Laboratories and small offices that run a rack-mounted minicomputer need to swap programs and data, and to lock them away at night. They need a removable-cartridge hard disk drive for the rack, taking one top-loading, single-disk cartridge of the 5440 type. One operator pulls the drive out on the rack's slides, changes the cartridge by hand and shuts the drive again. The operator must not be able to reach a turning disk, and a power failure must not leave the heads on it. Rooms are ordinary and dusty; the disk must be cleared of loose dust before the heads come near.

The cartridge is 383.5 mm across and 61.9 mm high, with a 356 mm disk. Its steel armature plate seats on a 140 mm ring and is centred by a 19.6 mm bore; the disk lies 20 mm above that seat. The shell has a 10° window for the heads and a 37° window beside it for cleaning.

The maker builds rack instruments. Any tool must pay for itself within two years, and fitters assemble and align each drive by hand.

| Target | Value |
|---|---|
| Volume | 3,000 a year |
| Rack | 19-inch, 6 units; 450 mm opening |
| Depth behind rack face, cord gland included | at most 720 mm |
| Mass with cartridge | at most 38 kg |
| Disk speed | 2,400 rpm, never above 2,500 |
| Track radii, both faces | 165 to 113 mm |
| Longest seek | 100 ms |
| Ready after start | within 60 s |
| Mains | 115 V, 60 Hz, at most 250 W |
| Room air | 10 to 40 °C |
| Force to open | at most 10 N |
| Factory cost without cartridge | at most $900 |

---

The cartridge fills most of the plan. It is 383.5 mm across in a 450 mm opening, so nothing large fits beside it, and the other large units go behind or below. I put the spindle 203 mm behind the rack face, the head carriage straight behind it on the centre line, and the spindle motor at the rear left. Power units stand on the rear panel, under the deck.

One part has to hold spindle and carriage true to each other. A flat steel deck 10 mm thick, 426 x 628 mm, would weigh 21 kg, over half the mass limit, and would still need a well. I choose a die-cast A380 baseplate with a 4 mm deck and the well, bays and bosses cast in. The seats of spindle and positioner are milled in one set-up. Two years make 6,000 castings to carry the die. The chassis below is 1.5 mm steel, laser cut and folded, so it needs no press tool.

**Getting 2,400 rpm from 60 Hz**

A motor directly under the hub would be simplest, but 60 Hz gives 3,600 or 1,800 rpm. Holding 2,400 on a two-pole motor means 33% slip all day, and an inverter works against the cost limit. So I use a two-pole induction motor and a flat belt. With pulleys of 35 and 50 mm and a 1 mm belt the ratio is 36/51 = 0.71, and the motor runs at 3,400 rpm, 5.6% slip. A triac trims it. If the triac fails shorted, the disk could reach 3,600 x 36/51 = 2,541 rpm only with no slip at all; 1.7% slip keeps it under 2,500.

The cartridge lies on a 140 mm steel hub. A ferrite ring, 3.5 mm below the armature, pulls it down with about 60 N. At a friction of 0.15 and a mean rim radius of 67 mm that carries 0.6 N m. The 1 kg disk has an inertia of about 0.016 kg m², so reaching 251 rad/s in 54 s takes 0.07 N m plus drag. The other 6 s of the start go to one turn of the brush motor, which sweeps two brushes over the faces and back.

The shaft runs in a 6004 and a 6003 bearing, 67 mm between centres, preloaded by a spring of 2.9 N/mm pressed 17 mm, 49 N. A circlip over the upper outer ring takes the pull when a cartridge is lifted off the magnet.

**Heads through a ten-degree window**

At the shell's edge the window is 33 mm wide, so the arms are 18 mm wide and move on a radius. The band is 52 mm; I give the carriage 90 mm, because the heads must also leave the shell. They park at radius 201 mm and reach 111 mm.

At a top speed of 0.84 m/s, a 100 ms seek needs 22 m/s². A screw of 5 mm pitch would have to turn at 10,000 rpm. A voice coil behind the carriage would need its 90 mm stroke behind the table's end at 613 mm: 703 mm before any iron, and 730 with panel and cord gland. That breaks the depth limit, and a long magnet breaks the price. I take a DC motor with a 20 mm capstan and a 0.6 mm wire rope, which needs only 780 rpm. Two wraps and a 25 N spring keep the rope from slipping.

The carriage is die cast. Two bronze bushes run on a 10 mm ground rod, and an acetal shoe on a 6 mm rod stops it rolling. The rods stand in two sawn blocks on a 5 mm aluminium subplate, so the positioner is built and aligned on the bench, then screwed in whole.

Each head hangs on a 0.5 mm spring-steel arm. Parked, a fixed 12 mm cam holds the arms apart, with the sliders 2.15 mm off the planes of the disk's faces. As the carriage advances, 30° ramps in the arms run off the cam, and the heads are loaded by a radius of about 170 mm, outside the tracks. On a power failure, stored charge on the DC servo board is to drive the carriage home. I estimate 7 J stored for a retract of 3 J. The capacitor, about 0.1 F at 12 V, isn't in the model yet.

**Clean air inside, room air outside**

The heads fly only a micrometre or two up, so dust decides the air system. Blowing room air through the well would load a fine filter with all the room's dust. I close the loop instead. An 84 mm impeller on the motor shaft drives air through a duct and a fine filter, across four aluminium tubes and into the well. Small holes in the impeller draw make-up air in ahead of the filter, so leaks blow outward. Room air passes inside the tubes, drawn by a 120 mm fan at the rear. Its prefilter, if glued to the front wall, could only be cleaned in place; it is glued into a folded steel frame instead, and with the bezel off two screws free frame and foam for washing. Die-cut foam gaskets and beads of sealant close most of the joints.

**A lid that stays shut**

A 1.5 mm steel lid of 447 x 412 mm would weigh 2.2 kg and turn its hinges with 4 N m; two friction hinges give 1.8. In 3 mm flame-retardant ABS the same panel weighs about 0.6 kg, and crossed ribs 15 mm deep stiffen it. With skirts, ribs and fittings the lid comes to about 1 kg and 1.8 N m, so whether it stays put when nearly shut is to be tested; if it sinks, the lid must be lighter. Bezel and rear cover are moulded too. The lid swings to 98°, past upright, and stops on two cast lugs.

A solenoid plunger blocks the latch unless the logic powers it, so a power cut leaves the lid locked. Switches for the latch and the cartridge's protection cover act through the logic board on a relay in the motor's supply. Four pads 1 mm above the protection cover keep the lid from shutting on a badly seated cartridge.

**Putting it together**

The spindle is built and balanced, then screwed into the baseplate. Motor, impeller, scroll, duct, pulleys and belt follow, then the positioner and brush unit. The loaded baseplate goes down on the chassis flanges with six screws. The front wall with its plenum is slid in low and lifted against its gasket. Then come filter, power panel, boards, lid, rear cover and bezel. Motors, bearings, rods, switches, hinges, filter and power units are bought.

**Against the targets**

- Rack: met; 448 mm over the rails for 450, face 482.6 x 266 mm.
- Depth: met, 652.5 of 720 mm to the end of the cord gland.
- Mass: met at 34 of 38 kg, to be confirmed by weighing.
- Track radii: met, 201 to 111 mm of head travel for 165 to 113.
- Speed: 2,400 rpm under control; the 2,500 limit rests on motor slip and is to be tested with the triac shorted. Below 1.7% slip it needs a 34 mm motor pulley: 3,600 x 35/51 = 2,471 rpm at most.
- Seek: to be tested. I estimate 100 ms, which is no margin, and the motor's rotor inertia is assumed; if it runs over, a stronger servo motor is needed.
- Ready in 60 s: to be tested.
- Mains power: rated 200 W, to be measured.
- Room air at 10 to 40 °C: to be tested. The tubes offer only 0.046 m² to the clean air, which also takes the spindle motor's heat; that balance must be worked out first.
- Force to open: to be tested. The latch spring asks 3 to 7 N, and the squeezed gaskets press the latch on its keeper. In the rear cover's foam the lid's gaskets would add 10 N, 14.3 N in all at the peak, so theirs is a softer foam that presses half as hard. The latch leaves the keeper 2.5 mm into its 8 mm travel, with the spring at 4.3 N, so the peak is 4.3 + 10/2 = 9.3 N; that force and the seal are to be tested. So is lifting the lid by its front: weight and hinges take (1.8 + 1.8)/0.4 = 9 N.
- Volume: 3,000 a year suits dies and moulds for the large shapes, and laser cutting for nearly all the sheet.
- Cost: not costed. The mains motor, the rope drive and the laser-cut sheet parts serve it. A priced parts list must still show the $900 and each tool's two-year payback.
- Turning disk: to be tested. The lock guards it in normal use, but the plunger can still be pulled down by hand behind the side plate. Two hex-socket screws hold that plate, and a label in its hollow says to unplug the drive and wait, since the closed lid hides the disk. The time to be printed on it must be longer than the longest run-down, which has to be measured before release.
- Heads off at power failure: to be tested.
- Loose dust: missed at the inner edge. The brushes sweep in to radius 113 mm, but an 8 mm slider on the last track covers to 109; the brush arms must reach 5 mm further in.

design.py (build123d, millimetres) builds the pieces and their assembly, and ends with product, the parts list, where each made piece names the folder of its shop programs. Part 1 of 4:

FILE: design.py
"""Rack drive for one removable, top-loading disk cartridge. y = 0 is the rack face, x = 0 the middle of the rack."""
from functools import cache
from math import acos, asin, atan2, cos, degrees, dist, radians, sin, tan

from build123d import *


FRONT, SIDE = Plane.XZ, Plane.YZ  # sketch planes: (x, z, forward) and (y, z, right)
UP, DOWN, LEFT, RIGHT, FORE, AFT = (0, 0, 1), (0, 0, -1), (-1, 0, 0), (1, 0, 0), (0, -1, 0), (0, 1, 0)
CUT, SIDES = Mode.SUBTRACT, (1, -1)


def polar(centre, radius, angle):
    return centre[0] + radius * cos(radians(angle)), centre[1] + radius * sin(radians(angle))


def grid(us, vs):
    return [(u, v) for u in us for v in vs]


def span(middle, size):
    return middle - size / 2, middle + size / 2


def wider(limits, by):
    return limits[0] - by, limits[1] + by


def shifted(points, origin):
    return [(origin[0] + u, origin[1] + v) for u, v in points]


# Stock and draft
WALL, DRAFT, STEEP = 3, 1, 2  # the sides of bezel, lid and cover lean by their draft
SHEET, PLATE, THIN, BOARD = 1.5, 2, 1, 1.6
CLEAR = {2: 2.4, 3: 3.4, 4: 4.5, 5: 5.5}  # clearance holes
CLINCH = {3: (4.2, 6.3, 1.5), 4: (5.4, 7.9, 2)}  # clinch nuts: hole, body, height
PITCH = {2: 0.4, 3: 0.5, 4: 0.7, 5: 0.8, 6: 1, 8: 1.25}
CABLE_BEND = 3.2  # radius of a cable's bends, in diameters

# Bezel: EIA-310 19-inch rack face, 6 units
FACE_W, FACE_H, BEZEL_D, BEZEL_WALL, BEZEL_R, CROWN_R = 482.6, 266, 45, 4, 9, 3000
SCOOP_W, SCOOP_Z, SCOOP_BACK, SCOOP_AXIS, SCOOP_R = 433, (24, 82), 14, (28, -37), 100
VENT, VENT_Z, VENT_XS = (26, 16), 68, range(-187, 188, 34)  # air inlets at the back of the scoop
NOTCH_W, NOTCH_D, NOTCH_Z = 440, 19, 263.7
KEYS, WINDOW, WINDOW_FLOOR = (122, 116), (86, 30), 35
KEY, KEY_H, KEY_BACK, KEY_TRAVEL = 15, 13.5, 30, 2.5
KEY_XS = [21 * (n - 1.5) for n in range(4)]  # load, unit plug, fault, write protect
SWITCH, STEM = 8.5, 3  # push switch: body and square stem
BEZEL_SCREWS = grid((-226, 226), (20, 195))

# Chassis
HALF, FLOOR_Z, SEAT_Z, CHASSIS_L, FLANGE = 213, 3.2, 214, 626, 22
FLANGE_CUT_Y, FLANGE_CUT_X = (110, 380), 201.5  # the top flanges clear the well
DECK_SCREWS = grid((-200, 200), (40, 452, 600))
END_SCREWS = grid((-201, 201), (28, 180))  # front wall and power panel
HATCH, HATCH_HOLE = (0, 205), (120, 130)  # spindle access
HATCH_SCREWS = grid((-68, 68), (-50, 50))
SIDE_PLATE, SIDE_PLATE_SIZE, DIMPLE, DIMPLE_H = (339, 189), (62, 37), (31, 20), 2  # the dimple's walls slope
SIDE_PLATE_SCREWS = [(-24.5, 0), (24.5, 0)]
SIDE_LABEL = (29, 18)  # lies in the dimple, clear of the rack
CLIP_SCREWS = [(126, 105), (514, 105)]
WALL_W, WALL_Z = 470, (6, 212)  # front wall

# Rails: 448 across, for the 450 opening of an EIA-310 rack
RAIL_Y, RAIL_Z, RAIL_W = (8, 591), (121, 140), 11
RAIL_SCREWS = [(y, 133.5) for y in (36, 171, 282, 420, 557)]
CATCH_Y, CATCH_T, CATCH_R, CATCH_NECK = (113, 212), 0.7, 2.8, 6.5
CATCH_ROOT, CATCH_SET = 186, 7  # the leaf is set so many degrees toward the rail: it lifts at 2 N and clears at 3.4 N
CATCH_TABS = [((114, 131), 14), ((131, 143), 7), ((CATCH_ROOT, CATCH_Y[1]), 7)]  # upstanding tabs: where, how high
RIVETS, RIVET_HOLE = [(8.2, 190), (8.2, 206)], 2.1
TOOTH_Y, TOOTH_H, CATCH_LIFT = (106, 112), 7, 4  # the lift in degrees

# Lid and rear cover
TOP_Z, SKIRT_Z, COVER_HALF, COVER_R = 263, 218, 223.5, 4
ROOF_Z = TOP_Z - WALL
LID_Y, LID_TOP_END, EAR_X, EAR_R = (2, 413.8), 394, 215.5, 7
SKIRT_RAKE = 2.5  # the skirts' front edges fall back, to swing clear of the bezel
COVER_Y, TONGUE_Y, TONGUE_X, TONGUE_R = (417.3, 631), 396, 214.7, 11  # the tongue's edge turns down round the hinge
RIB_T, RIB_H, RIB_HALF = 1.8, 6, 200
COVER_RIB_YS = (420, 490)
LATTICE_X, LATTICE_Y, LATTICE_CELLS, LATTICE_H = (-190, 160), (20, 374), 3, 15  # crossed ribs keep the lid from twisting
LID_PADS, LID_PAD_GAP = grid((-60, 60), (80, 320)), 1  # the lid shuts only over a seated cartridge
FEELER, FEELER_Z, FEELER_SCREWS, FEELER_TRAVEL = (0, 240), 251, [(-11, 0), (11, 0)], 3  # feels the protection cover over the handle's hollow
COVER_SCREWS, COVER_SCREW_Z = (-196, 196), 234
SERVICE_SCREWS, SERVICE_DEPTH = grid(COVER_SCREWS, [620]), 9  # for service the cover stands on its rear skirt, held by its own screws
HINGE, LID_OPEN, ARM_X, ARM_Z, TAIL = (406, 253.5), 98, 216.3, (240, 259), 39
ARM_Y, ARM_EDGE, ARM_SCREWS = (320, 378), 194, [(200, 328), (200, 370)]
HINGE_SEAT, HINGE_PIN, HINGE_FLAT, HINGE_BOSS = 8, 5, 1.5, (12, 16)
TAIL_DROP, STOP_LUG = 11, (7, 10)  # the arms' tails stop the open lid on two lugs
TAIL_TIP = polar(polar(HINGE, TAIL, -LID_OPEN), TAIL_DROP, -LID_OPEN - 90)
GASKET, GASKET_W, GASKET_END = 10, 12, 307  # soft skinned foam on the rim, all round lid and cover
SEAM_GASKET, SEAM_X, SEAM_END = (10, 3), 204.5, TONGUE_Y + 1  # closes the seam between them, and wipes round the tongue's edge

# Lid release
POCKET, POCKET_SIZE, POCKET_Z, RELEASE = (180.5, 283), (23, 68), 251, 8
SLIDER_W, TONGUE, THUMB, TONGUE_H, THUMB_H = 14, (273, 290), (286, 303), 4, 11
SLIDER_POSTS, POST_D, LATCH_HOLES = (279, 294.5), 6, (2.5, 3.2)
LATCH_X, LATCH_Z, LATCH_Y = 188, POCKET_Z - WALL - 0.3, (273, 334)
NOSE_Y, NOSE_Z, LEG_Y, KEEPER_Y, KEEPER_TOP = 287.5, (228, 235), 291, 288, 238.5
RAMP_FOOT, KEEPER_W, KEEPER_SCREWS = (294, 224), 22, grid(span(LATCH_X, 13), [299])  # a ramp of 58 degrees
FINGER_Z, FINGER_END, SPRING_SEAT = 241, 364, 358
LATCH_SPRING = dict(wire=0.6, outer=6.5, active_coils=14, free_length=31, fitted_length=SPRING_SEAT - LATCH_Y[1])
SOLENOID, SOLENOID_SCREWS, LOCK_TRAVEL = (LATCH_X, 338), [(0, -9.5), (0, 9.5)], 8

# Baseplate
SPINDLE, WELL_R, CAST, DECK_Z, WELL_Z, RIM_Z, RIM_T = (0, 203), 195, 4.5, 218, 154.5, 252.8, 5
BELLY_Z = WELL_Z - CAST
BASE_Y = (0.5, COVER_Y[1] - WALL + (SKIRT_Z - SEAT_Z) * tan(radians(STEEP)))
BAYS = [(169, 280), (169, 426), (70, 426), (70, 620), (-186, 620), (-186, 415), (-64, 415), (-64, 360)]
PARTITION_X, PARTITION_Y = -63, (440, 622)
LUG_ANGLES, LUG_NOTCH = (0, 120, 180, 270), (4.5, 4)  # four lugs carry the cartridge's shell and key it by notches in its rim
AIR_PORT, AIR_PORT_D, INLET_D = (116, 88), 44, 66
MAINS_HOLE, GROMMET_D, PORT_GASKET = (-100, 585), 12, 6
HARNESS, HARNESS_SLOT, HARNESS_SEAL = (130, 605), (66, 16), 6  # the leads pass with their plugs on; foam lips close round them

# Spindle and its drive
FLANGE_D, FLANGE_Z, PILOT_D, STEM_D, STEM_Z = 168, (158, 164), 50, (47, 44), 83
SPINDLE_SCREWS = [polar((0, 0), 77, a) for a in (90, 210, 330)]
PICKUP, PICKUP_SCREWS = (0, -78.5), [(-10, 0), (10, 0)]
UPPER_BEARING, LOWER_BEARING, LOWER_Z = (20, 42, 12), (17, 35, 10), 86  # 6004 and 6003; the lower one floats in its bore
UPPER_Z = FLANGE_Z[1] - UPPER_BEARING[2]
CIRCLIP, CIRCLIP_GROOVE_W, NECK_TOP = (36.3, 44.5, 1.75), 1.85, 168  # DIN 472 42 x 1.75; it holds the upper bearing down while a cartridge is pulled off the magnet
SHIM, SPRING_Z = 1, LOWER_Z + LOWER_BEARING[2]  # shims lead the spring's push into the outer rings
PRELOAD_SPRING = dict(wire=2.8, outer=34, active_coils=7, free_length=71, fitted_length=UPPER_Z - SPRING_Z - 2 * SHIM)
HUB_D, HUB_Z, HUB_BORE, HUB_RIM, HUB_FLOOR, HUB_BOSS = 140, (166, 184), 20, 6, (170, 176), 32  # 5440-type cartridge hub
MAGNET, MAGNET_Z = (60, 80, 6), 174.5  # centred by a step in the hub; 3.5 under the armature, it pulls with 60 N
COLLAR_D, WAIST_D, CONE, SHAFT_D, SHAFT_END = 24, 19.5, (19.6, 6, 198), 12, 53
PULLEY_D, MOTOR_PULLEY_D = 50, 35
PULLEY_Z, PULLEY_RIM, PULLEY_BOSS, GRUB_Z, BELT_W, BELT_T = 54, (10, 27), (24, 21), 5, 12, 1
SHAFT_FLAT, FLAT_L = 5, 12  # each pulley's set screw bears on a flat, so far from the axis
MOTOR, MOTOR_Z, MOTOR_SCREWS = (-122, 500), 168, grid((-41, 41), (-41, 41))
BELT_WAY, TAKE_UP = degrees(atan2(MOTOR[1] - SPINDLE[1], MOTOR[0] - SPINDLE[0])), 2.5  # the motor slides so far each way in its slots, to pull the belt to 25 N
MOTOR_EARTH, MOTOR_H, MOTOR_END = (0, 30), 78, 82
LEAF_T, LEAF_W, LEAF_Y, BUTTON_H, LEAF_RIVETS = 0.5, 14, (143, 165, 209), 4, [(0, 149), (0, 158)]
CARTRIDGE_D, CARTRIDGE_Z, CARTRIDGE_H, PLATTER_D, PLATTER_Z, PLATTER_T = 383.5, 176, 61.9, 356, 204, 1.9  # 5440 type
COVER_TOP = CARTRIDGE_Z + CARTRIDGE_H + 2  # of its protection cover

# Air loop
VOLUTE, VOLUTE_R, SCROLL_Z, SCROLL_END = (-127, 506), 54, 100, 427
SCROLL_SCREWS = [(-165, 566), (-85, 562), (-120, 436)]
IMPELLER_D, IMPELLER_Z, IMPELLER_HUB, BLADES, BLADE_H = 84, 107, 16, 12, 41
MAKE_UP = [polar((0, 0), 14, 90 * n + 45) for n in range(4)]  # the impeller draws room air in ahead of the filter, so that leaks blow outward
DUCT, TUBE_D, TUBE_WALL, TUBE_PLAY = (-160, 122), 30, 1.5, 0.2
DUCT_HOLE, DUCT_SEAL, DUCT_SQUEEZE = 36, (48, 10), 3  # the duct enters the plenum freely; a foam collar closes the joint
TUBES = grid((122, 158), (80, 119))
PLENUM_X, PLENUM_Z, PLENUM_D = (-186, 186), (52, 147.5), 125
PLENUM_SCREWS = grid((-170, 170), (43, 155))
FILTER_X, FILTER_Y, FILTER_Z, MOUTH_Z = (-135, 80), (2, 116.5), span(sum(PLENUM_Z) / 2, 74), wider(PLENUM_Z, -WALL)
BAND_T, BAND_XS, BAND_SQUEEZE = 10, wider(FILTER_X, -9), 2.8  # two foam bands round the filter, so that no air passes it by
SEAL_X, SEAL_Z, SEAL_GAP, SEAL_SCREWS, SEAL_GRIPS = (-152, 97), (44, 154), 2, [(-144, 99), (89, 99)], (-105, 50)
PREFILTER, PREFILTER_SIZE, WALL_GROMMET = (140, 99.5), (76, 78, 6), (165, 185)
HOLDER, HOLDER_SCREWS = (5, 24), [(0, -56), (0, 56)]  # the prefilter's frame: depth and foot; it squeezes the foam by 1
PLENUM_BOSSES = PLENUM_SCREWS + shifted(HOLDER_SCREWS, PREFILTER)

# Positioner
SUBPLATE_X, SUBPLATE_Y, SUBPLATE_Z = (-57, 64), (398, 616), (160, 165)
SUBPLATE_SCREWS, ADJUST_SLOTS = grid((-50, 56), (412, 545, 606)), [(42, 418), (42, 586)]
SUPPORT_X, SUPPORT_T, SUPPORT_H, SUPPORT_SCREWS = (-28, 16), 10, 25, (-11, 11)
SUPPORT_YS = (403, 609)
ROD_Z, RODS, STROKE = 177, [(0, 10), (-20, 6)], 90  # rods: x, diameter
BUSH, BUMPER = (10, 14, 10), (10.5, 17, 3)  # bore, outside, length
BUMPER_YS = (SUPPORT_YS[0] + SUPPORT_T / 2, SUPPORT_YS[1] - SUPPORT_T / 2 - BUMPER[2])
BUSH_YS = (BUMPER_YS[0] + BUMPER[2] + BUSH[2] / 2 + STROKE, BUMPER_YS[1] - BUSH[2] / 2)
TABLE_Z, LUG_T, LUG_Z, LUG_DRAFT = (190.5, 194.5), 7, 167, 1.5
SHOE_D, SHOE_SLOT = BUSH[1] + 0.08, (7, RODS[1][1] + 0.15)  # an acetal shoe runs on the steady rod; its slot closes as it is pressed in
DETENT, DETENT_MAGNET, DETENT_GAP, STRIKER_L = (11.5, 185), (8, 3), 1, 10  # a magnet holds the carriage at home with 3.5 N
STRIKER_SEAT = DETENT_MAGNET[0] - 0.01  # N7, for an m6 pin
TABLE = [(-12, 500), (14, 500), (14, 487), (25, 487), (25, 613), (10, 613), (10, 601), (-42, 601), (-42, 590), (-12, 560)]
LUG_XS = [(-11, 11), (-41, 24)]
TACH_X, TACH_Y, TACH_SCREWS = -36, (400, 500), (425, 480)
SERVO, SERVO_PILOT, SERVO_SCREWS, SERVO_SHAFT, SERVO_FLAT = (30, 505), 22, [(0, -20), (0, 20)], 8, 3.5
SERVO_D, SERVO_SEAL = 58, (72, 7.5)
CAPSTAN_D, CAPSTAN_Z, CABLE_D, CABLE_Z = 20, (196, 212), 0.6, 199
CABLE_X, TURN_R, TURN_TOP = SERVO[0] - (CAPSTAN_D + CABLE_D) / 2, 3.85, 200.5
# From its eye on the anchor the rope goes twice round the capstan, and back round a post to a spring that pulls it with 25 N.
ANCHOR, TURN_POST, SPRING_PIN = (CABLE_X, 492), (CABLE_X - TURN_R, 608), (CABLE_X - 2 * TURN_R, 567)
CABLE_SPRING = dict(wire=0.9, outer=6.5, active_coils=12, free_length=21, fitted_length=29)
CABLE_SPRING_Y = (SPRING_PIN[1] + 1.5, SPRING_PIN[1] + 1.5 + CABLE_SPRING["fitted_length"])
HEAD_Y, HEAD, HEAD_NOSE, HEAD_ROOT, SPACER, HEAD_PIN_YS, HEAD_SCREW_Y = 404, (8, 1.6), 6, (522, 562), 18, (527, 557), 542
HEAD_ARM_T, RAMP_Y, RAMP_ANGLE, CAM_D, CAM_L, CAM_Y = 0.5, 450, 30, 12, 23, 423
GIMBAL_T, GIMBAL_W, GIMBAL_LEG, GIMBAL_TAB, DOME = 0.1, 13, 1, 12, 1.2  # the slider rocks on a foil, under the dome of a load button
SLIDER_Z = CAM_D / 2 - DOME - GIMBAL_T
HEAD_LIFT = SLIDER_Z - HEAD[1] - PLATTER_T / 2
HEAD_SETS = [(45, 4), (4, 3.5)]  # so far from its clamp, each arm is set so many degrees toward the disk: it lies nearly straight, with 0.65 N on the slider
LEAD_D, SLEEVE_D, LEAD_HOLE, LEAD_HOLE_Y = 0.8, 1.6, 4.5, 418.5  # each head's lead lies in a sleeve wherever it meets the arm's edges
CAM_POST_X, CAM_POST_Y, CAM_POST_SCREWS = -13.5, span(CAM_Y, 20), grid([-24], span(CAM_Y, 10))
MICRO_H, MICRO_SCREWS, MICRO_OUT, MICRO_TRAVEL = 6.4, [(2.25, -9), (11.75, -9)], 2, 2

# Brush unit
BRUSH_R, BRUSH_ARC, BRUSH_TIP_ARC, BRUSH_W, BRUSH_HUB, BRUSH_SHAFT = 208, (47, 29), 6, 8, (11, 16), 6
BRUSH_GAP, BRISTLE = 6.5, 6.4  # from the platter's middle to each arm; the bristles bend on the disk
BRUSH_PIVOT = polar(SPINDLE, BRUSH_R, BRUSH_ARC[0])
CRANK_R, CRANK_REACH, CRANK_WAY, CRANK_PIN, CRANK_Z = 18, 39, 100, 4, 183
CRANK = polar(BRUSH_PIVOT, CRANK_REACH, CRANK_WAY)
SWEEP = 2 * degrees(asin(CRANK_R / CRANK_REACH))
LEVER_WAY, LEVER_Z = CRANK_WAY - SWEEP / 2, PLATTER_Z - BRUSH_GAP - BRUSH_HUB[1]
BRUSH_PLATE = [(60, 266), (205, 266), (198, 442), (60, 442)]
BRUSH_SCREWS, GEARMOTOR_SCREWS, BEARING_TOP = [(84, 433), (184, 432), *KEEPER_SCREWS], [(-23, 0), (23, 0)], 238
BRUSH_PLATE_TOP, BRUSH_JOURNAL, BRUSH_SHOULDER = DECK_Z + WALL, 7, PLATTER_Z + BRUSH_GAP + WALL

# Switches, each placed by the tip of its pressed lever
COVER_SWITCH = Pos(LATCH_X, NOSE_Y, NOSE_Z[1] - 1.8)
HOME_SWITCH = Location((21, BUSH_YS[1] + LUG_T / 2 - 20 * tan(radians(LUG_DRAFT)), SUBPLATE_Z[1] + MICRO_H / 2), (180, 0, 0))
BRUSH_SWITCH = Location((*polar(SPINDLE, BRUSH_R + BRUSH_W / 2, 68), PLATTER_Z + BRUSH_GAP + WALL / 2), 68 + 90)

# Boards: size, screw holes and sockets, each about the board's own origin
PANEL_X, PANEL_Y, PANEL_BACK, PANEL_HOLES = (-60, 60), (-16, 36), 15.4, [(-54, 0), (54, 0), (0, 29)]
STEM_TOP = KEY_BACK + 4 - PANEL_BACK - BOARD
LOGIC, LOGIC_SIZE, LOGIC_Z, LOGIC_HOLES = (9, 562), (150, 102), 250, grid((-70, 70), (-46, 46))
DC, DC_SIZE, DC_Z, DC_HOLES, DC_OPENING = (138, 523), (104, 134), 223, grid((-46, 46), (-61, 61)), (62, 84)
SINK, SINK_SCREWS, PAD_T = (50, 45, 4, 76), [(0, -31), (0, 31)], 1
RW, RW_SIZE, RW_HOLES, STANDOFF = (8, 476), (110, 54), grid((-50, 50), (-22, 22)), 8
SHIELD, SHIELD_FOOT, SHIELD_SCREWS = (119, 60, 22), 16.5, [(78, 461), (78, 491)]
BAY_X, BAY_Y, BAY_SCREW, BAY_NOTCH, TIE = (-66, 84), (444, 619), (78, 600), (52, 613), (20, 590)  # a plate over the positioner carries the leads' slack
AC, AC_SIZE, AC_HOLES = (-136, 95), (100, 70), grid((-45, 45), (-30, 30))
PANEL_PLUG, AC_PLUGS = (-30, 27), {"mains": (42, 0), "gate": (-44, 0)}
LOGIC_PLUGS = {"servo": (68, 2), "gate": (68, -24), "panel": (44, -42), "interface": (-14, -41), "pickup": (-48, 43), "heads": (-14, 43), "home": (12, 43), "feeler": (25, 43), "brush": (46, 43)}
DC_PLUGS = {"supply": (30, 57), "motor": (10, 57), "fan": (-10, 57), "logic": (-45, 34), "tach": (-45, -30)}
RW_PLUGS = {"logic": (-12, 18), "upper": (-22, -21), "lower": (-8, -21)}
SIDE_ENTRY, SHIELD_WINDOW = (10, 3), (38, 18)  # the logic lead's angled plug stands in the shield's window; its wires leave so far behind its pins, and so high
GUARD, GUARD_SCREWS = (104, 82, 34, 14), [(0, -49), (0, 49)]  # width, height, depth, foot

# Power panel, with places as (x, z)
PANEL_OUT = CHASSIS_L + SHEET
FAN, FAN_SCREWS, GRILLE_RS = (128, 88), grid((-52.5, 52.5), (-52.5, 52.5)), (23, 33, 43, 53)  # 120 fan
SUPPLY, SUPPLY_SCREWS = (-6, 94), grid((-40, 40), (-30, 30))
BREAKER, BREAKER_HOLE, GLAND, EARTH, CAPACITOR = (-165, 22), (19.2, 12.9), (-128, 22), (-98, 22), (50, 24)
MAINS_PLUG = (GLAND[0], 720, 10)
LINE_FILTER, TERMINALS, RELAY, UNIT_SCREWS = (-56, 23), (2, 23), (100, 17), [(-16, 0), (16, 0)]
SOCKETS, SOCKET_HOLE, SOCKET_SCREWS = [(135, 194), (135, 170)], (57, 11), [(-33, 0), (33, 0)]  # 2 x 20 pins at 2.54
UNIT_HOLES = shifted(SUPPLY_SCREWS, SUPPLY) + [p for at in (LINE_FILTER, TERMINALS, RELAY) for p in shifted(UNIT_SCREWS, at)] + [p for at in SOCKETS for p in shifted(SOCKET_SCREWS, at)]


# Features
def prism(sketch, start, end, draft=0, on=Plane.XY, mode=Mode.ADD):
    """Extrudes a sketch between two levels of a plane; with draft it narrows on the way."""
    for face in sketch.faces():
        solid = Solid.extrude(face, (0, 0, abs(end - start)))
        if draft:
            solid = solid.draft(solid.faces().sort_by(Axis.Z)[1:-1], Plane.XY, draft)
        add((solid if end > start else solid.mirror(Plane.XY)).moved(on.offset(start).location), mode=mode)


def pad(us, vs, start, end, r=0, **how):
    """A rectangle between limits, extruded."""
    with BuildSketch() as sketch, Locations((sum(us) / 2, sum(vs) / 2)):
        size = abs(us[1] - us[0]), abs(vs[1] - vs[0])
        RectangleRounded(*size, r) if r else Rectangle(*size)
    prism(sketch.sketch, start, end, **how)


def posts(points, d, start, end, **how):
    """Round bosses."""
    with BuildSketch() as sketch, Locations(*points):
        Circle(d / 2)
    prism(sketch.sketch, start, end, **how)


def holes(points, d, start, end, **how):
    posts(points, d, start, end, mode=CUT, **how)


def cored(points, d, start, end, **how):
    """Moulded holes, on tapered pins."""
    holes(points, d, start, end, draft=DRAFT / 2, **how)


def shape(points, start, end, r=0, **how):
    """A polygon, extruded."""
    with BuildSketch() as sketch:
        Polygon(*points, align=None)
        if r:
            fillet(sketch.vertices(), r)
    prism(sketch.sketch, start, end, **how)


def slot(a, b, width, start, end, **how):
    with BuildSketch() as sketch:
        SlotCenterPoint(((a[0] + b[0]) / 2, (a[1] + b[1]) / 2), b, width)
    prism(sketch.sketch, start, end, **how)

def folded(points, t, r, start, end, **how):
    """Sheet of thickness t, on the left of a line of points, bent at inside radius r."""
    with BuildSketch() as sketch:
        with BuildLine():
            middle = Wire.make_polygon(points, close=False).offset_2d(t / 2, Kind.INTERSECTION, Side.LEFT, closed=False)
            corners = sorted((v.center() for v in middle.vertices()), key=middle.param_at_point)
            FilletPolyline(*corners, radius=r + t / 2)
        trace(line_width=t)
    prism(sketch.sketch, start, end, **how)


def turned(*profile, mode=Mode.ADD):
    """Revolves a profile of (diameter, z) about Z."""
    with BuildSketch(Plane.XZ) as sketch:
        Polygon(*[(d / 2, z) for d, z in profile], align=None)
    revolve(sketch.sketch, Axis.Z, mode=mode)

def d_shape(d, flat, start, end, **how):
    """A shaft or bore with a flat toward +x."""
    with BuildSketch() as sketch:
        Circle(d / 2)
        split(bisect_by=Plane.YZ.offset(flat), keep=Keep.BOTTOM)
    prism(sketch.sketch, start, end, **how)


def facing(way, point):
    """A place at a point, with its z axis along way."""
    return Plane(point, x_dir=AFT if abs(way[0]) > 0.5 else RIGHT, z_dir=way).location


def lying(points, z, way=UP):
    return [facing(way, (x, y, z)) for x, y in points]


def standing(points, y, way):
    return [facing(way, (x, y, z)) for x, z in points]


def sideways(points, x, way):
    return [facing(way, (x, y, z)) for y, z in points]


def switch_screws(place):
    return [tuple((place * Pos(*point)).position)[:2] for point in MICRO_SCREWS]


# Bezel and buttons
def bezel_body(inset):
    with BuildPart() as body:
        pad(span(0, FACE_W - 2 * inset), (inset, FACE_H - inset), 0, BEZEL_D + 5, draft=DRAFT, on=FRONT)
        with Locations(facing(RIGHT, (0, CROWN_R - BEZEL_D, FACE_H / 2))):
            Cylinder(CROWN_R - inset, FACE_W + 10, mode=Mode.INTERSECT)
        fillet(body.faces().sort_by(Axis.Y)[0].edges(), BEZEL_R - inset)
    return body.part


def bezel_recesses(grow):
    """The air scoop and the button window, grown by a wall."""
    with BuildPart() as recesses:
        pad(span(0, SCOOP_W + 2 * grow), wider(SCOOP_Z, grow), BEZEL_D + 1, SCOOP_BACK - grow, r=2 + grow, draft=DRAFT, on=FRONT)
        holes([SCOOP_AXIS], 2 * (SCOOP_R - grow), -FACE_W, FACE_W, on=SIDE)
        pad(span(KEYS[0], WINDOW[0] + 2 * grow), span(KEYS[1], WINDOW[1] + 2 * grow), BEZEL_D + 1, WINDOW_FLOOR - grow, r=3 + grow, draft=DRAFT, on=FRONT)
    return recesses.part


def bezel_notch():
    with BuildPart() as notch:
        pad(span(0, FACE_W), (NOTCH_Z, FACE_H + 5), 0, NOTCH_D, draft=DRAFT / 2, on=FRONT)
        shape([(-NOTCH_W / 2, 0), (1 - NOTCH_W / 2, -NOTCH_D), (NOTCH_W / 2 - 1, -NOTCH_D), (NOTCH_W / 2, 0)], 0, FACE_H + 5, mode=Mode.INTERSECT)
    return notch.part


def make_bezel():
    with BuildPart() as room:
        add(bezel_body(BEZEL_WALL))
        add(bezel_recesses(WALL), mode=CUT)
        holes(BEZEL_SCREWS, 10.5, BEZEL_D, SHEET, draft=DRAFT / 2, on=FRONT)
        holes(shifted(PANEL_HOLES, KEYS), 7, BEZEL_D, PANEL_BACK + BOARD, draft=DRAFT / 2, on=FRONT)
    with BuildPart() as bezel:
        add(bezel_body(0))
        for hollow in (room.part, bezel_recesses(0), bezel_notch()):
            add(hollow, mode=CUT)
        holes(BEZEL_SCREWS, 5, SHEET, 8, on=FRONT)  # seats of the M4 inserts
        holes(BEZEL_SCREWS, 4.6, 8, BEZEL_D - 4.5, draft=DRAFT, on=FRONT)
        cored(shifted(PANEL_HOLES, KEYS), 2.5, PANEL_BACK + BOARD, BEZEL_D - BEZEL_WALL, on=FRONT)
        for x in VENT_XS:
            pad(span(x, VENT[0]), span(VENT_Z, VENT[1]), SCOOP_BACK - WALL, SCOOP_BACK, r=2, draft=DRAFT, on=FRONT, mode=CUT)
        for x in KEY_XS:
            pad(span(KEYS[0] + x, KEY + 0.8), span(KEYS[1], KEY + 0.8), WINDOW_FLOOR - WALL, WINDOW_FLOOR, r=2.2, draft=DRAFT, on=FRONT, mode=CUT)
    return bezel.part


def make_button_cap():
    with BuildPart() as cap:
        pad(span(0, KEY), span(0, KEY), 0, KEY_H, r=2, draft=DRAFT / 2)
        fillet(cap.faces().sort_by(Axis.Z)[-1].edges(), 1.2)
        pad(span(0, KEY - 3), span(0, KEY - 3), 0, KEY_H - 1.5, r=1, draft=DRAFT / 2, mode=CUT)
        posts([(0, 0)], 6.5, KEY_H - 1.5, 1, draft=DRAFT / 2)
        pad(span(0, STEM - 0.1), span(0, STEM - 0.1), 1, 4, mode=CUT)
        pad(span(0, STEM - 0.1), span(0, STEM - 0.1), 4, KEY_H - 1.5, draft=DRAFT, mode=CUT)
        pad(span(0, 1.2), span(0, 8), 1, 7, draft=DRAFT / 2, mode=CUT)  # the slit lets the socket spring
    return cap.part


# Lid and rear cover
def lid_room(inset):
    """The lid's section, running on past both ends."""
    with BuildPart() as room:
        pad(span(0, 2 * (COVER_HALF - inset)), wider(LID_Y, 80), SKIRT_Z, TOP_Z - inset, draft=STEEP)
        fillet(room.edges().filter_by(Axis.Y).group_by(Axis.Z)[-1], COVER_R - inset)
    return room.part


def lid_pocket(grow):
    with BuildPart() as pocket:
        pad(span(POCKET[0], POCKET_SIZE[0] + 2 * grow), span(POCKET[1], POCKET_SIZE[1] + 2 * grow), TOP_Z, POCKET_Z - grow, r=3 + grow, draft=STEEP)
    return pocket.part


def lattice():
    """A frame with a cross in each cell."""
    wide, long = ((high - low) / LATTICE_CELLS for low, high in (LATTICE_X, LATTICE_Y))
    with BuildSketch() as ribs, Locations((sum(LATTICE_X) / 2, sum(LATTICE_Y) / 2)):
        with GridLocations(wide, long, LATTICE_CELLS, LATTICE_CELLS):
            for side in SIDES:
                Rectangle(dist((0, 0), (wide, long)), RIB_T, rotation=side * degrees(atan2(long, wide)))
        with GridLocations(wide * LATTICE_CELLS, 0, 2, 1):
            Rectangle(RIB_T, long * LATTICE_CELLS + RIB_T)
        with GridLocations(0, long * LATTICE_CELLS, 1, 2):
            Rectangle(wide * LATTICE_CELLS + RIB_T, RIB_T)
    return ribs.sketch


def make_lid():
    lean = (TOP_Z - SKIRT_Z) * tan(radians(DRAFT))
    with BuildPart() as lid:
        add(lid_room(0))
        with BuildSketch(SIDE) as side:
            Polygon((LID_Y[0] + SKIRT_RAKE, SKIRT_Z), (LID_Y[1], SKIRT_Z), (LID_Y[1] - lean, TOP_Z), (LID_Y[0] + 0.1, TOP_Z), (LID_Y[0], ROOF_Z), align=None)
            fillet(side.vertices().group_by(Axis.Y)[-1].sort_by(Axis.X)[-1], EAR_R)
        extrude(amount=FACE_W, both=True, mode=Mode.INTERSECT)
        add(lid_room(WALL), mode=CUT)
        pad(span(0, 2 * EAR_X), (LID_TOP_END, COVER_Y[1]), ROOF_Z - 1, TOP_Z, r=1, mode=CUT)
        pad(span(0, 2 * (COVER_HALF - WALL - 2.5)), (HINGE[0] + 3.5, COVER_Y[1]), ROOF_Z - 1, TOP_Z, mode=CUT)
        prism(lattice(), ROOF_Z, ROOF_Z - LATTICE_H, draft=DRAFT / 2)
        for points, d, bore, end in ((LID_PADS, 9, 5.6, COVER_TOP + LID_PAD_GAP), (shifted(FEELER_SCREWS, FEELER), 6.5, 2.5, FEELER_Z)):
            posts(points, d, ROOF_Z, end, draft=DRAFT / 2)
            cored(points, bore, end, ROOF_Z)
        bosses = [(side * x, y) for side in SIDES for x, y in ARM_SCREWS]
        posts(bosses, 9, ROOF_Z, ARM_Z[0] + PLATE, draft=DRAFT)
        cored(bosses, 3.5, ARM_Z[0] + PLATE, ROOF_Z)
        add(lid_pocket(WALL))
        add(lid_pocket(0), mode=CUT)
        slot((POCKET[0], SLIDER_POSTS[0]), (POCKET[0], SLIDER_POSTS[1] + RELEASE), POST_D + 0.3, POCKET_Z - WALL, POCKET_Z, mode=CUT)
        for side in SIDES:  # the spring's seat: two fins with the latch's finger between them
            pad(span(LATCH_X + side * 2.9, 3), (SPRING_SEAT - 0.2, SPRING_SEAT + 9), ROOF_Z, FINGER_Z - 4, draft=DRAFT / 2)
    return lid.part


def rim_gasket(end, closed):
    """A U on the baseplate's rim, from its open end to its closed one."""
    way = 1 if closed > end else -1
    with BuildPart() as gasket:
        pad(span(0, 2 * (HALF + 1)), (end, closed), 0, GASKET, r=3)
        pad(span(0, 2 * (HALF + 1 - GASKET_W)), (end - 9 * way, closed - GASKET_W * way), 0, GASKET, r=3, mode=CUT)
    return gasket.part


def make_lid_gasket():
    return rim_gasket(GASKET_END, LID_Y[0])


def make_cover_gasket():
    return rim_gasket(HINGE[0] + 4, COVER_Y[1] - 5)


def make_hinge_seal():
    """Carries the lid's gasket on to the hinge, and fills the rim's notch round the arm."""
    rim, floor, flange, (front, back) = ROOF_Z - GASKET, ARM_Z[0] - 2.5, ARM_Z[0] + PLATE, wider(ARM_Y, 8)
    with BuildPart() as seal:
        shape([(GASKET_END - 1, ROOF_Z), (GASKET_END - 1, rim), (front, rim), (front, floor), (ARM_Y[0], floor), (ARM_Y[0], flange), (ARM_Y[1], flange), (ARM_Y[1], floor),
               (back, floor), (back, rim), (SEAM_END, rim), (SEAM_END, ROOF_Z)], 0, GASKET)
    return seal.part


def make_seam_gasket():
    with BuildPart() as gasket:
        pad(span(0, 2 * SEAM_X), (SEAM_END - SEAM_GASKET[0], SEAM_END), 0, SEAM_GASKET[1])
    return gasket.part


def cover_room(inset):
    """The rear cover's section, running on past its front."""
    with BuildPart() as room:
        pad(span(0, 2 * (COVER_HALF - inset)), (TONGUE_Y - 80, COVER_Y[1] - inset), SKIRT_Z, TOP_Z - inset, r=COVER_R + 2.5 - inset, draft=STEEP)
        fillet(room.faces().sort_by(Axis.Z)[-1].edges(), COVER_R - inset)
    return room.part


def cover_screw_place(x):
    """On the rear skirt, square to its draft."""
    return facing((0, cos(radians(STEEP)), sin(radians(STEEP))), (x, COVER_Y[1] - (COVER_SCREW_Z - SKIRT_Z) * tan(radians(STEEP)), COVER_SCREW_Z))


def cover_screw_holes(d):
    with Locations(*map(cover_screw_place, COVER_SCREWS)):
        Cylinder(d / 2, 40, mode=CUT)


def tongue_edge(inset):
    """The tongue's front, turned down round the hinge."""
    with BuildPart() as edge:
        posts([HINGE], 2 * (TONGUE_R - inset), -TONGUE_X, TONGUE_X, on=SIDE)
        pad(span(0, FACE_W), (TONGUE_Y + inset, HINGE[0]), HINGE[1], TOP_Z - inset, mode=Mode.INTERSECT)
    return edge.part


def rear_cover_moulding():
    with BuildPart() as cover:
        add(cover_room(0))
        add(cover_room(WALL), mode=CUT)
        for side in SIDES:
            pad((side * (TONGUE_X - 1), side * FACE_W), (0, COVER_Y[0]), ROOF_Z - 1, SKIRT_Z, draft=DRAFT, mode=CUT)
            pad((side * TONGUE_X, side * FACE_W), (0, COVER_Y[0]), ROOF_Z - 1, TOP_Z, mode=CUT)
        pad(span(0, FACE_W), (0, HINGE[0]), SKIRT_Z, TOP_Z, mode=CUT)
        add(tongue_edge(0))
        add(tongue_edge(WALL), mode=CUT)
        for y in COVER_RIB_YS:
            pad(span(0, 2 * RIB_HALF), span(y, RIB_T), ROOF_Z, ROOF_Z - RIB_H, draft=DRAFT)
        posts(shifted(LOGIC_HOLES, LOGIC), 6.5, ROOF_Z, LOGIC_Z, draft=DRAFT)
        cored(shifted(LOGIC_HOLES, LOGIC), 2.5, LOGIC_Z, ROOF_Z)
    return cover.part


def make_rear_cover():
    with BuildPart() as cover:
        add(rear_cover_moulding())
        cover_screw_holes(CLEAR[4])
    return cover.part


def make_right_hinge_arm():
    low, top, outside = HINGE[1] - TAIL_DROP, ARM_Z[1], ARM_X + PLATE
    web, step, tail = ARM_Z[0] + 2 * PLATE, ARM_Y[1] + 2.5, HINGE[0] + TAIL
    with BuildPart() as arm:
        shape([(ARM_Y[0], web), (step, web), (step + 3, low), (tail, low), (tail, low + 7), (HINGE[0] + 4, top), (ARM_Y[0], top)], ARM_X, outside, on=SIDE)
        folded([(ARM_EDGE, ARM_Z[0]), (outside, ARM_Z[0]), (outside, top)], PLATE, PLATE, -ARM_Y[0], -ARM_Y[1], on=FRONT)
        d_shape(HINGE_PIN + 0.1, HINGE_FLAT + 0.05, 0, PLATE, on=Plane((ARM_X, *HINGE), x_dir=AFT, z_dir=RIGHT), mode=CUT)
        holes(ARM_SCREWS, CLEAR[4], ARM_Z[0], web)
    return arm.part


def make_left_hinge_arm():
    return make_right_hinge_arm().mirror(SIDE)


def slider_hollow():
    with BuildPart() as hollow:
        pad(span(0, SLIDER_W - 4), wider(THUMB, -2), 0, THUMB_H - 2, r=1, draft=STEEP)
    return hollow.part


def make_release_slider():
    foot, tongue, thumb = LATCH_Z - POCKET_Z, (0, SLIDER_POSTS[0]), (0, SLIDER_POSTS[1])
    with BuildPart() as slider:
        pad(span(0, SLIDER_W), THUMB, 0, THUMB_H, r=2, draft=STEEP)
        fillet(slider.faces().sort_by(Axis.Z)[-1].edges(), 1)
        pad(span(0, SLIDER_W), TONGUE, 0, TONGUE_H, r=2, draft=STEEP)
        add(slider_hollow(), mode=CUT)
        posts([tongue], POST_D, 0, foot, draft=DRAFT / 2)
        posts([thumb], POST_D + 0.15, THUMB_H - 2, foot, draft=DRAFT / 2)
        cored([tongue], 1.85, foot, TONGUE_H - 1.7)
        cored([thumb], 2.45, foot, THUMB_H - 2)
    return slider.part


def make_latch():
    web, (left, right), (front, back) = LATCH_Z - 2 * PLATE, span(LATCH_X, PLATE), LATCH_Y
    low, (finger_low, finger_top) = KEEPER_TOP + 1, span(FINGER_Z, 4)
    hook = [(front, web), (front, low), (LEG_Y, low), (LEG_Y, NOSE_Z[1]), (NOSE_Y, NOSE_Z[1]), (NOSE_Y, NOSE_Z[1] - 0.5), RAMP_FOOT, (RAMP_FOOT[0] + 2, RAMP_FOOT[1]),
            (RAMP_FOOT[0] + 4, NOSE_Z[0]), (back, NOSE_Z[0]), (back, finger_low), (FINGER_END, finger_low), (FINGER_END, finger_top), (back, finger_top), (back, web)]
    with BuildPart() as latch:
        shape(hook, left, right, on=SIDE)
        folded([(right, low), (right, LATCH_Z), (POCKET[0] - SLIDER_W / 2, LATCH_Z)], PLATE, PLATE, -front, -back, on=FRONT)
        for y, d in zip(SLIDER_POSTS, LATCH_HOLES):
            holes([(POCKET[0], y)], d, web, LATCH_Z)
    return latch.part


def make_keeper():
    upright = KEEPER_Y - SOLENOID[1]
    with BuildPart() as keeper:
        folded([(upright, KEEPER_TOP - BRUSH_PLATE_TOP), (upright, 0), (15, 0)], PLATE, PLATE, *span(0, KEEPER_W), on=SIDE)
        pad(span(0, 4), (NOSE_Z[0] + 1 - BRUSH_PLATE_TOP, NOSE_Z[1] + 0.5 - BRUSH_PLATE_TOP), -upright, -upright - PLATE, on=FRONT, mode=CUT)
        holes([(x - SOLENOID[0], y - SOLENOID[1]) for x, y in KEEPER_SCREWS], CLEAR[4], 0, PLATE)
        holes(SOLENOID_SCREWS, CLEAR[3], 0, PLATE)
        holes([(0, 0)], 7, 0, PLATE)
    return keeper.part


# Chassis
def make_chassis():
    edge, bend = HALF - FLANGE, 2 * SHEET
    with BuildPart() as chassis:
        folded([(0, FLOOR_Z), (HALF, FLOOR_Z), (HALF, SEAT_Z), (edge, SEAT_Z)], SHEET, SHEET, -bend, bend - CHASSIS_L, on=FRONT)
        for corner in ([(edge, 0), (HALF, 0), (HALF, FLANGE)], [(HALF, CHASSIS_L - FLANGE), (HALF, CHASSIS_L), (edge, CHASSIS_L)]):
            folded(corner, SHEET, SHEET, FLOOR_Z + 2 * bend, SEAT_Z - 2 * bend)
        pad((0, FLANGE_CUT_X), FLANGE_CUT_Y, SEAT_Z - SHEET, SEAT_Z, r=5, mode=CUT)
        holes(RAIL_SCREWS, CLINCH[4][0], edge, HALF, on=SIDE)
        mirror(about=SIDE)
        holes(DECK_SCREWS, CLINCH[4][0], SEAT_Z - SHEET, SEAT_Z)
        holes(END_SCREWS, CLINCH[4][0], 0, -CHASSIS_L, on=FRONT)
        holes(shifted(HATCH_SCREWS, HATCH), CLINCH[4][0], FLOOR_Z, FLOOR_Z + SHEET)
        pad(span(HATCH[0], HATCH_HOLE[0]), span(HATCH[1], HATCH_HOLE[1]), FLOOR_Z, FLOOR_Z + SHEET, r=8, mode=CUT)
        pad(span(SIDE_PLATE[0], DIMPLE[0] + 6), span(SIDE_PLATE[1], DIMPLE[1] + 6), edge, HALF, r=4, on=SIDE, mode=CUT)
        holes(shifted(SIDE_PLATE_SCREWS, SIDE_PLATE), CLINCH[3][0], edge, HALF, on=SIDE)
        holes(CLIP_SCREWS, CLEAR[4], edge, HALF, on=SIDE)
    return chassis.part


def make_right_rail():
    with BuildPart() as rail:
        folded([(0, RAIL_Z[1]), (0, RAIL_Z[0]), (RAIL_W, RAIL_Z[0])], PLATE, PLATE, -RAIL_Y[0], -RAIL_Y[1], on=FRONT)
        fillet(rail.edges().filter_by(Axis.Z).group_by(Axis.X)[-1], 3)
        fillet(rail.edges().filter_by(Axis.X).group_by(Axis.Z)[-1], 2)
        holes(RAIL_SCREWS, CLEAR[4], 0, PLATE, on=SIDE)
        holes(RIVETS, RIVET_HOLE, RAIL_Z[0], RAIL_Z[0] + PLATE)
        pad((RAIL_W - CATCH_R - CATCH_T, 2 * RAIL_W), wider(TOOTH_Y, 0.5), RAIL_Z[0], RAIL_Z[0] + PLATE, mode=CUT)
    return rail.part


def make_left_rail():
    return make_right_rail().mirror(SIDE)


def make_right_catch():
    """A leaf whose tooth drops into the rack's slide and bears edgewise on the rail's notch; lifted by its forked tab."""
    seat, upright, bend = RAIL_Z[0] + PLATE, PLATE + 0.3, CATCH_R + CATCH_T
    with BuildPart() as catch:
        pad((upright + bend, RAIL_W), CATCH_Y, seat, seat + CATCH_T)
        pad((upright + bend, RAIL_W - bend), (TOOTH_Y[0], CATCH_Y[0]), seat, seat + CATCH_T)
        for (front, back), high in CATCH_TABS:
            folded([(upright, seat + high), (upright, seat), (RAIL_W, seat)], CATCH_T, CATCH_R, -front, -back, on=FRONT)
        folded([(RAIL_W, seat - TOOTH_H), (RAIL_W, seat + CATCH_T), (CATCH_NECK, seat + CATCH_T)], CATCH_T, CATCH_R, -TOOTH_Y[0], -TOOTH_Y[1], on=FRONT)
        pad((0, CATCH_NECK), (CATCH_TABS[1][0][1], CATCH_ROOT), seat, seat + CATCH_T, mode=CUT)
        fork = sum(CATCH_TABS[0][0]) / 2
        slot((fork, seat + 9.5), (fork, seat + 20), 9, 0, RAIL_W, on=SIDE, mode=CUT)
        holes(RIVETS, RIVET_HOLE, seat, seat + CATCH_T)
    return catch.part


def make_left_catch():
    return make_right_catch().mirror(SIDE)


def make_side_plate():
    with BuildPart() as plate:
        pad(span(0, SIDE_PLATE_SIZE[0]), span(0, SIDE_PLATE_SIZE[1]), 0, PLATE, r=2.5)
        for level, mode in ((PLATE, Mode.ADD), (0, CUT)):
            pad(span(0, DIMPLE[0] + 2 * DIMPLE_H), span(0, DIMPLE[1] + 2 * DIMPLE_H), level, level + DIMPLE_H, r=1.5 + DIMPLE_H, draft=45, mode=mode)
        holes(SIDE_PLATE_SCREWS, CLEAR[3], 0, PLATE)
    return plate.part


def make_access_cover():
    with BuildPart() as cover:
        pad(span(0, HATCH_HOLE[0] + 32), span(0, HATCH_HOLE[1] + 16), 0, THIN, r=6)
        holes(HATCH_SCREWS, CLEAR[4], 0, THIN)
        holes([(x, y - HATCH[1]) for x, y in LEAF_RIVETS], RIVET_HOLE, 0, THIN)
    return cover.part

def make_front_wall():
    with BuildPart() as wall:
        pad(span(0, WALL_W), WALL_Z, 0, SHEET, r=3)
        pad(wider(FILTER_X, 1), MOUTH_Z, 0, SHEET, r=2, mode=CUT)
        holes(TUBES, TUBE_D + TUBE_PLAY, 0, SHEET)
        holes(END_SCREWS + PLENUM_BOSSES, CLEAR[4], 0, SHEET)
        holes(BEZEL_SCREWS, CLEAR[5], 0, SHEET)
        holes(SEAL_SCREWS, CLINCH[4][0], 0, SHEET)
        holes([WALL_GROMMET], GROMMET_D, 0, SHEET)
        pad(span(WALL_GROMMET[0], 5), (WALL_GROMMET[1], WALL_Z[1]), 0, SHEET, mode=CUT)  # the panel's lead is laid in from the edge
    return wall.part


def make_power_panel():
    low, top = FLOOR_Z, SEAT_Z - 1
    with BuildPart() as panel:
        with BuildSketch() as grille, Locations(FAN):
            for radius in GRILLE_RS:
                with BuildLine(mode=Mode.PRIVATE) as arc:
                    CenterArc((0, 0), radius, 12, 66)
                with PolarLocations(0, 4):
                    SlotArc(arc.edge(), 6)
        pad(span(0, 2 * HALF), (low + 2 * SHEET, top - 2 * SHEET), 0, SHEET, r=2)
        folded([(top, -9), (top, SHEET), (low, SHEET), (low, -9)], SHEET, SHEET, FLANGE - HALF, HALF - FLANGE, on=SIDE)
        prism(grille.sketch, 0, SHEET, mode=CUT)
        holes(END_SCREWS + shifted(GUARD_SCREWS, AC), CLEAR[4], 0, SHEET)
        holes(shifted(FAN_SCREWS, FAN), CLEAR[5], 0, SHEET)
        holes(shifted(AC_HOLES, AC), CLINCH[3][0], 0, SHEET)
        holes(UNIT_HOLES, CLEAR[3], 0, SHEET)
        for point, d in ((GLAND, 16.5), (EARTH, 4), (CAPACITOR, 8.5)):
            holes([point], d, 0, SHEET)
        for (x, z), (w, h) in [(BREAKER, BREAKER_HOLE)] + [(point, SOCKET_HOLE) for point in SOCKETS]:
            pad(span(x, w), span(z, h), 0, SHEET, mode=CUT)
    return panel.part


def make_ac_guard():
    (width, high, deep, foot), (low, top) = GUARD, span(0, GUARD[1])
    with BuildPart() as guard:
        folded([(low - foot, 0), (low, 0), (low, deep), (top, deep), (top, 0), (top + foot, 0)], THIN, THIN, -width / 2, width / 2, on=SIDE)
        holes(GUARD_SCREWS, CLINCH[4][0], 0, THIN)
    return guard.part


def make_bay_cover():
    with BuildPart() as cover:
        pad(BAY_X, BAY_Y, 0, THIN, r=3)
        pad(span(BAY_NOTCH[0], 14), (BAY_NOTCH[1] - 6, BAY_Y[1] + 6), 0, THIN, r=4, mode=CUT)
        holes(shifted(RW_HOLES, RW), CLINCH[3][0], 0, THIN)
        holes([*SHIELD_SCREWS, BAY_SCREW], CLEAR[4], 0, THIN)
    return cover.part


def make_shield_box():
    """A pan over the read/write board; the bay cover is its floor."""
    (left, right), (front, back), high, relief = span(0, SHIELD[0]), span(0, SHIELD[1]), SHIELD[2], 1.5 * THIN
    with BuildPart() as shield:
        folded([(front, 0), (front, high), (back, high), (back, 0)], THIN, THIN, left + relief, right - relief, on=SIDE)
        folded([(left, 0), (left, high), (right, high), (right, 0), (right + SHIELD_FOOT, 0)], THIN, THIN, front + relief, back - relief, on=FRONT)
        for x, y, (wide, top) in (((RW_PLUGS["upper"][0] + RW_PLUGS["lower"][0]) / 2, front, (10, 15)), (RW_PLUGS["logic"][0], back, SHIELD_WINDOW)):  # for the leads
            pad(span(x, wide), (-9, top), -y - 2 * THIN, -y + 2 * THIN, r=3, on=FRONT, mode=CUT)
        holes([(x - RW[0], y - RW[1]) for x, y in SHIELD_SCREWS], CLEAR[4], 0, THIN)
    return shield.part


# Baseplate
def bays(grow):
    """The cartridge well with the motor, positioner and brush bays, grown by a wall."""
    with BuildSketch() as outline:
        with Locations(Location(SPINDLE, 90)):
            Circle(WELL_R)
        Polygon(*BAYS, align=None)
        fillet(outline.vertices(), 10)
        if grow:
            offset(amount=grow)
    with BuildPart() as body:
        prism(outline.sketch, DECK_Z, WELL_Z - grow, draft=STEEP)
        fillet(body.faces().sort_by(Axis.Z)[0].edges(), 3 if grow else 1.5)
    return body.part


BASE_TAPS = [(shifted(SPINDLE_SCREWS, SPINDLE), 5, FLANGE_Z[0], BELLY_Z), (shifted(MOTOR_SCREWS, MOTOR), 5, MOTOR_Z, BELLY_Z),
             (SUBPLATE_SCREWS, 4, SUBPLATE_Z[0], BELLY_Z), (SCROLL_SCREWS, 4, WELL_Z + 6, BELLY_Z),
             ([*BRUSH_SCREWS, *SHIELD_SCREWS, BAY_SCREW], 4, DECK_Z, SEAT_Z - 6), (shifted(DC_HOLES, DC), 4, DC_Z, SEAT_Z - 4)]  # places, thread, top, bottom
MILLED_BOSSES = (0, 2)


def lug():
    """Its ridge leads the cartridge's notch on."""
    with BuildPart() as part:
        slot((WELL_R - 10, 0), (WELL_R - 1, 0), 5.5, WELL_Z, CARTRIDGE_Z + LUG_NOTCH[1], draft=STEEP)
        chamfer(part.faces().sort_by(Axis.Z)[-1].edges(), 1.4)
    return part.part


def hinge_boss(side):
    with BuildPart() as boss:
        pad((side * (HALF - HINGE_BOSS[0]), side * HALF), span(HINGE[0], HINGE_BOSS[1]), SEAT_Z, ROOF_Z, draft=STEEP)
        fillet(boss.edges().filter_by(Axis.X).group_by(Axis.Z)[-1], 4.5)
    return boss.part


def baseplate_casting(stock=0):
    """With stock on the seats of spindle and positioner."""
    stop_y = TAIL_TIP[0] + (TAIL_TIP[1] - SEAT_Z) * tan(radians(STEEP))
    with BuildPart() as base:
        pad(span(0, 2 * HALF), BASE_Y, SEAT_Z, RIM_Z, r=6, draft=STEEP)
        pad(span(0, 2 * (HALF - RIM_T)), wider(BASE_Y, -RIM_T), RIM_Z, DECK_Z, r=3, draft=STEEP, mode=CUT)
        fillet(base.edges().filter_by_position(Axis.Z, DECK_Z - 0.01, DECK_Z + 0.01), 0.8)
        for side in SIDES:
            add(hinge_boss(side))
            pad(span(side * COVER_SCREWS[1], 10.5), (SERVICE_SCREWS[0][1] - 6, BASE_Y[1] - 2), DECK_Z, RIM_Z, r=3, draft=STEEP)
            pad((side * (HALF - 3), side * (ARM_X + PLATE + 1)), (stop_y - STOP_LUG[0], stop_y), SEAT_Z, SEAT_Z + STOP_LUG[1], draft=STEEP)
            pad((side * (HALF - 12), side * (HALF + 5)), wider(ARM_Y, 7), RIM_Z, ARM_Z[0], draft=STEEP, mode=CUT)
        add(bays(CAST))
        add(bays(0), mode=CUT)
        pad(span(PARTITION_X, 6.8), PARTITION_Y, WELL_Z, DECK_Z, draft=1.5)
        for angle in LUG_ANGLES:
            add(lug().moved(Location(SPINDLE, angle)))
        posts([SPINDLE], PILOT_D + 12, WELL_Z, FLANGE_Z[0] + stock, draft=3)
        for n, (points, thread, top, bottom) in enumerate(BASE_TAPS):
            floor, top = WELL_Z if bottom == BELLY_Z else DECK_Z, top + stock * (n in MILLED_BOSSES)
            if top > floor:
                posts(points, 2 * thread + 2, floor, top, draft=3)
            if floor == DECK_Z:
                posts(points, 2 * thread + 2, SEAT_Z, bottom, draft=3)
            holes(points, 0.75 * thread, top, max(floor, top - 11) if floor == WELL_Z else SEAT_Z, draft=1.5)  # cored leads for the tap drill
        for point, d in ((AIR_PORT, AIR_PORT_D), (MOTOR, INLET_D), (SERVO, SERVO_D + 2.5), (MAINS_HOLE, GROMMET_D + 0.5)):
            holes([point], d, BELLY_Z, WELL_Z, draft=3)
        holes([SPINDLE], PILOT_D - 1, BELLY_Z, FLANGE_Z[0] + stock, draft=3)
        for (x, y), (w, l) in ((DC, DC_OPENING), (SOLENOID, (22, 30)), (HARNESS, HARNESS_SLOT)):
            pad(span(x, w), span(y, l), DECK_Z, SEAT_Z, r=3, draft=3, mode=CUT)
    return base.part


def make_baseplate():
    with BuildPart() as base:
        add(baseplate_casting())
        holes([SPINDLE], PILOT_D, BELLY_Z, FLANGE_Z[0])
        for points, thread, top, bottom in BASE_TAPS:
            holes(points, thread, bottom, top)
        holes(DECK_SCREWS, CLEAR[4], SEAT_Z, DECK_Z)
        holes([HINGE], HINGE_SEAT, -HALF, HALF, on=SIDE)
        holes(SERVICE_SCREWS, 4, RIM_Z, RIM_Z - SERVICE_DEPTH)
        holes(SERVICE_SCREWS, 3.3, RIM_Z, RIM_Z - SERVICE_DEPTH - 4)
        cover_screw_holes(4)
    return base.part


# Spindle
PILOT, SHOULDER_Z = PILOT_D - 0.03, UPPER_Z - SHIM
UPPER_SEAT, LOWER_SEAT = UPPER_BEARING[1] - 0.02, LOWER_BEARING[1] + 0.02  # N7 for the located bearing, G7 for the floating one


def housing_core():
    """The cast bore: stock in both bearing seats."""
    upper, lower = UPPER_BEARING[1], LOWER_BEARING[1]
    return lathed((0, NECK_TOP + 1), (upper - 0.6, NECK_TOP + 1), (upper - 1.4, SHOULDER_Z + 0.5), (lower + 1, SHOULDER_Z + 0.5), (lower - 1.4, STEM_Z), (0, STEM_Z))


def housing_body(stock=0):
    under, top = wider(FLANGE_Z, stock)
    with BuildPart() as body:
        turned((0, under), (FLANGE_D + 3 * stock, under), (FLANGE_D + 2 * stock, top), (0, top))
        turned((0, FLANGE_Z[0]), (PILOT + 3 * stock, FLANGE_Z[0]), (PILOT + 2 * stock, BELLY_Z), (STEM_D[0], BELLY_Z), (STEM_D[1], STEM_Z), (0, STEM_Z))
        turned((0, FLANGE_Z[1]), (PILOT_D + 3 * stock, FLANGE_Z[1]), (PILOT_D + 2 * stock, NECK_TOP + stock), (0, NECK_TOP + stock))
        add(housing_core(), mode=CUT)
    return body.part


def make_spindle_housing():
    with BuildPart() as housing:
        add(housing_body())
        holes([(0, 0)], UPPER_SEAT, SHOULDER_Z, NECK_TOP)
        holes([(0, 0)], CIRCLIP[1], FLANGE_Z[1], FLANGE_Z[1] + CIRCLIP_GROOVE_W)
        holes([(0, 0)], LOWER_SEAT, STEM_Z, SHOULDER_Z)
        turned((PILOT - 1, BELLY_Z), (PILOT + 1, BELLY_Z), (PILOT + 1, BELLY_Z + 1), mode=CUT)  # lead-in
        holes(SPINDLE_SCREWS, CLEAR[5], *FLANGE_Z)
        holes(shifted(PICKUP_SCREWS, PICKUP), 3, *FLANGE_Z)
    return housing.part


UPPER_FIT, LOWER_FIT = UPPER_BEARING[0] + 0.01, LOWER_BEARING[0] + 0.01  # k6; each bearing runs free up to its own seat
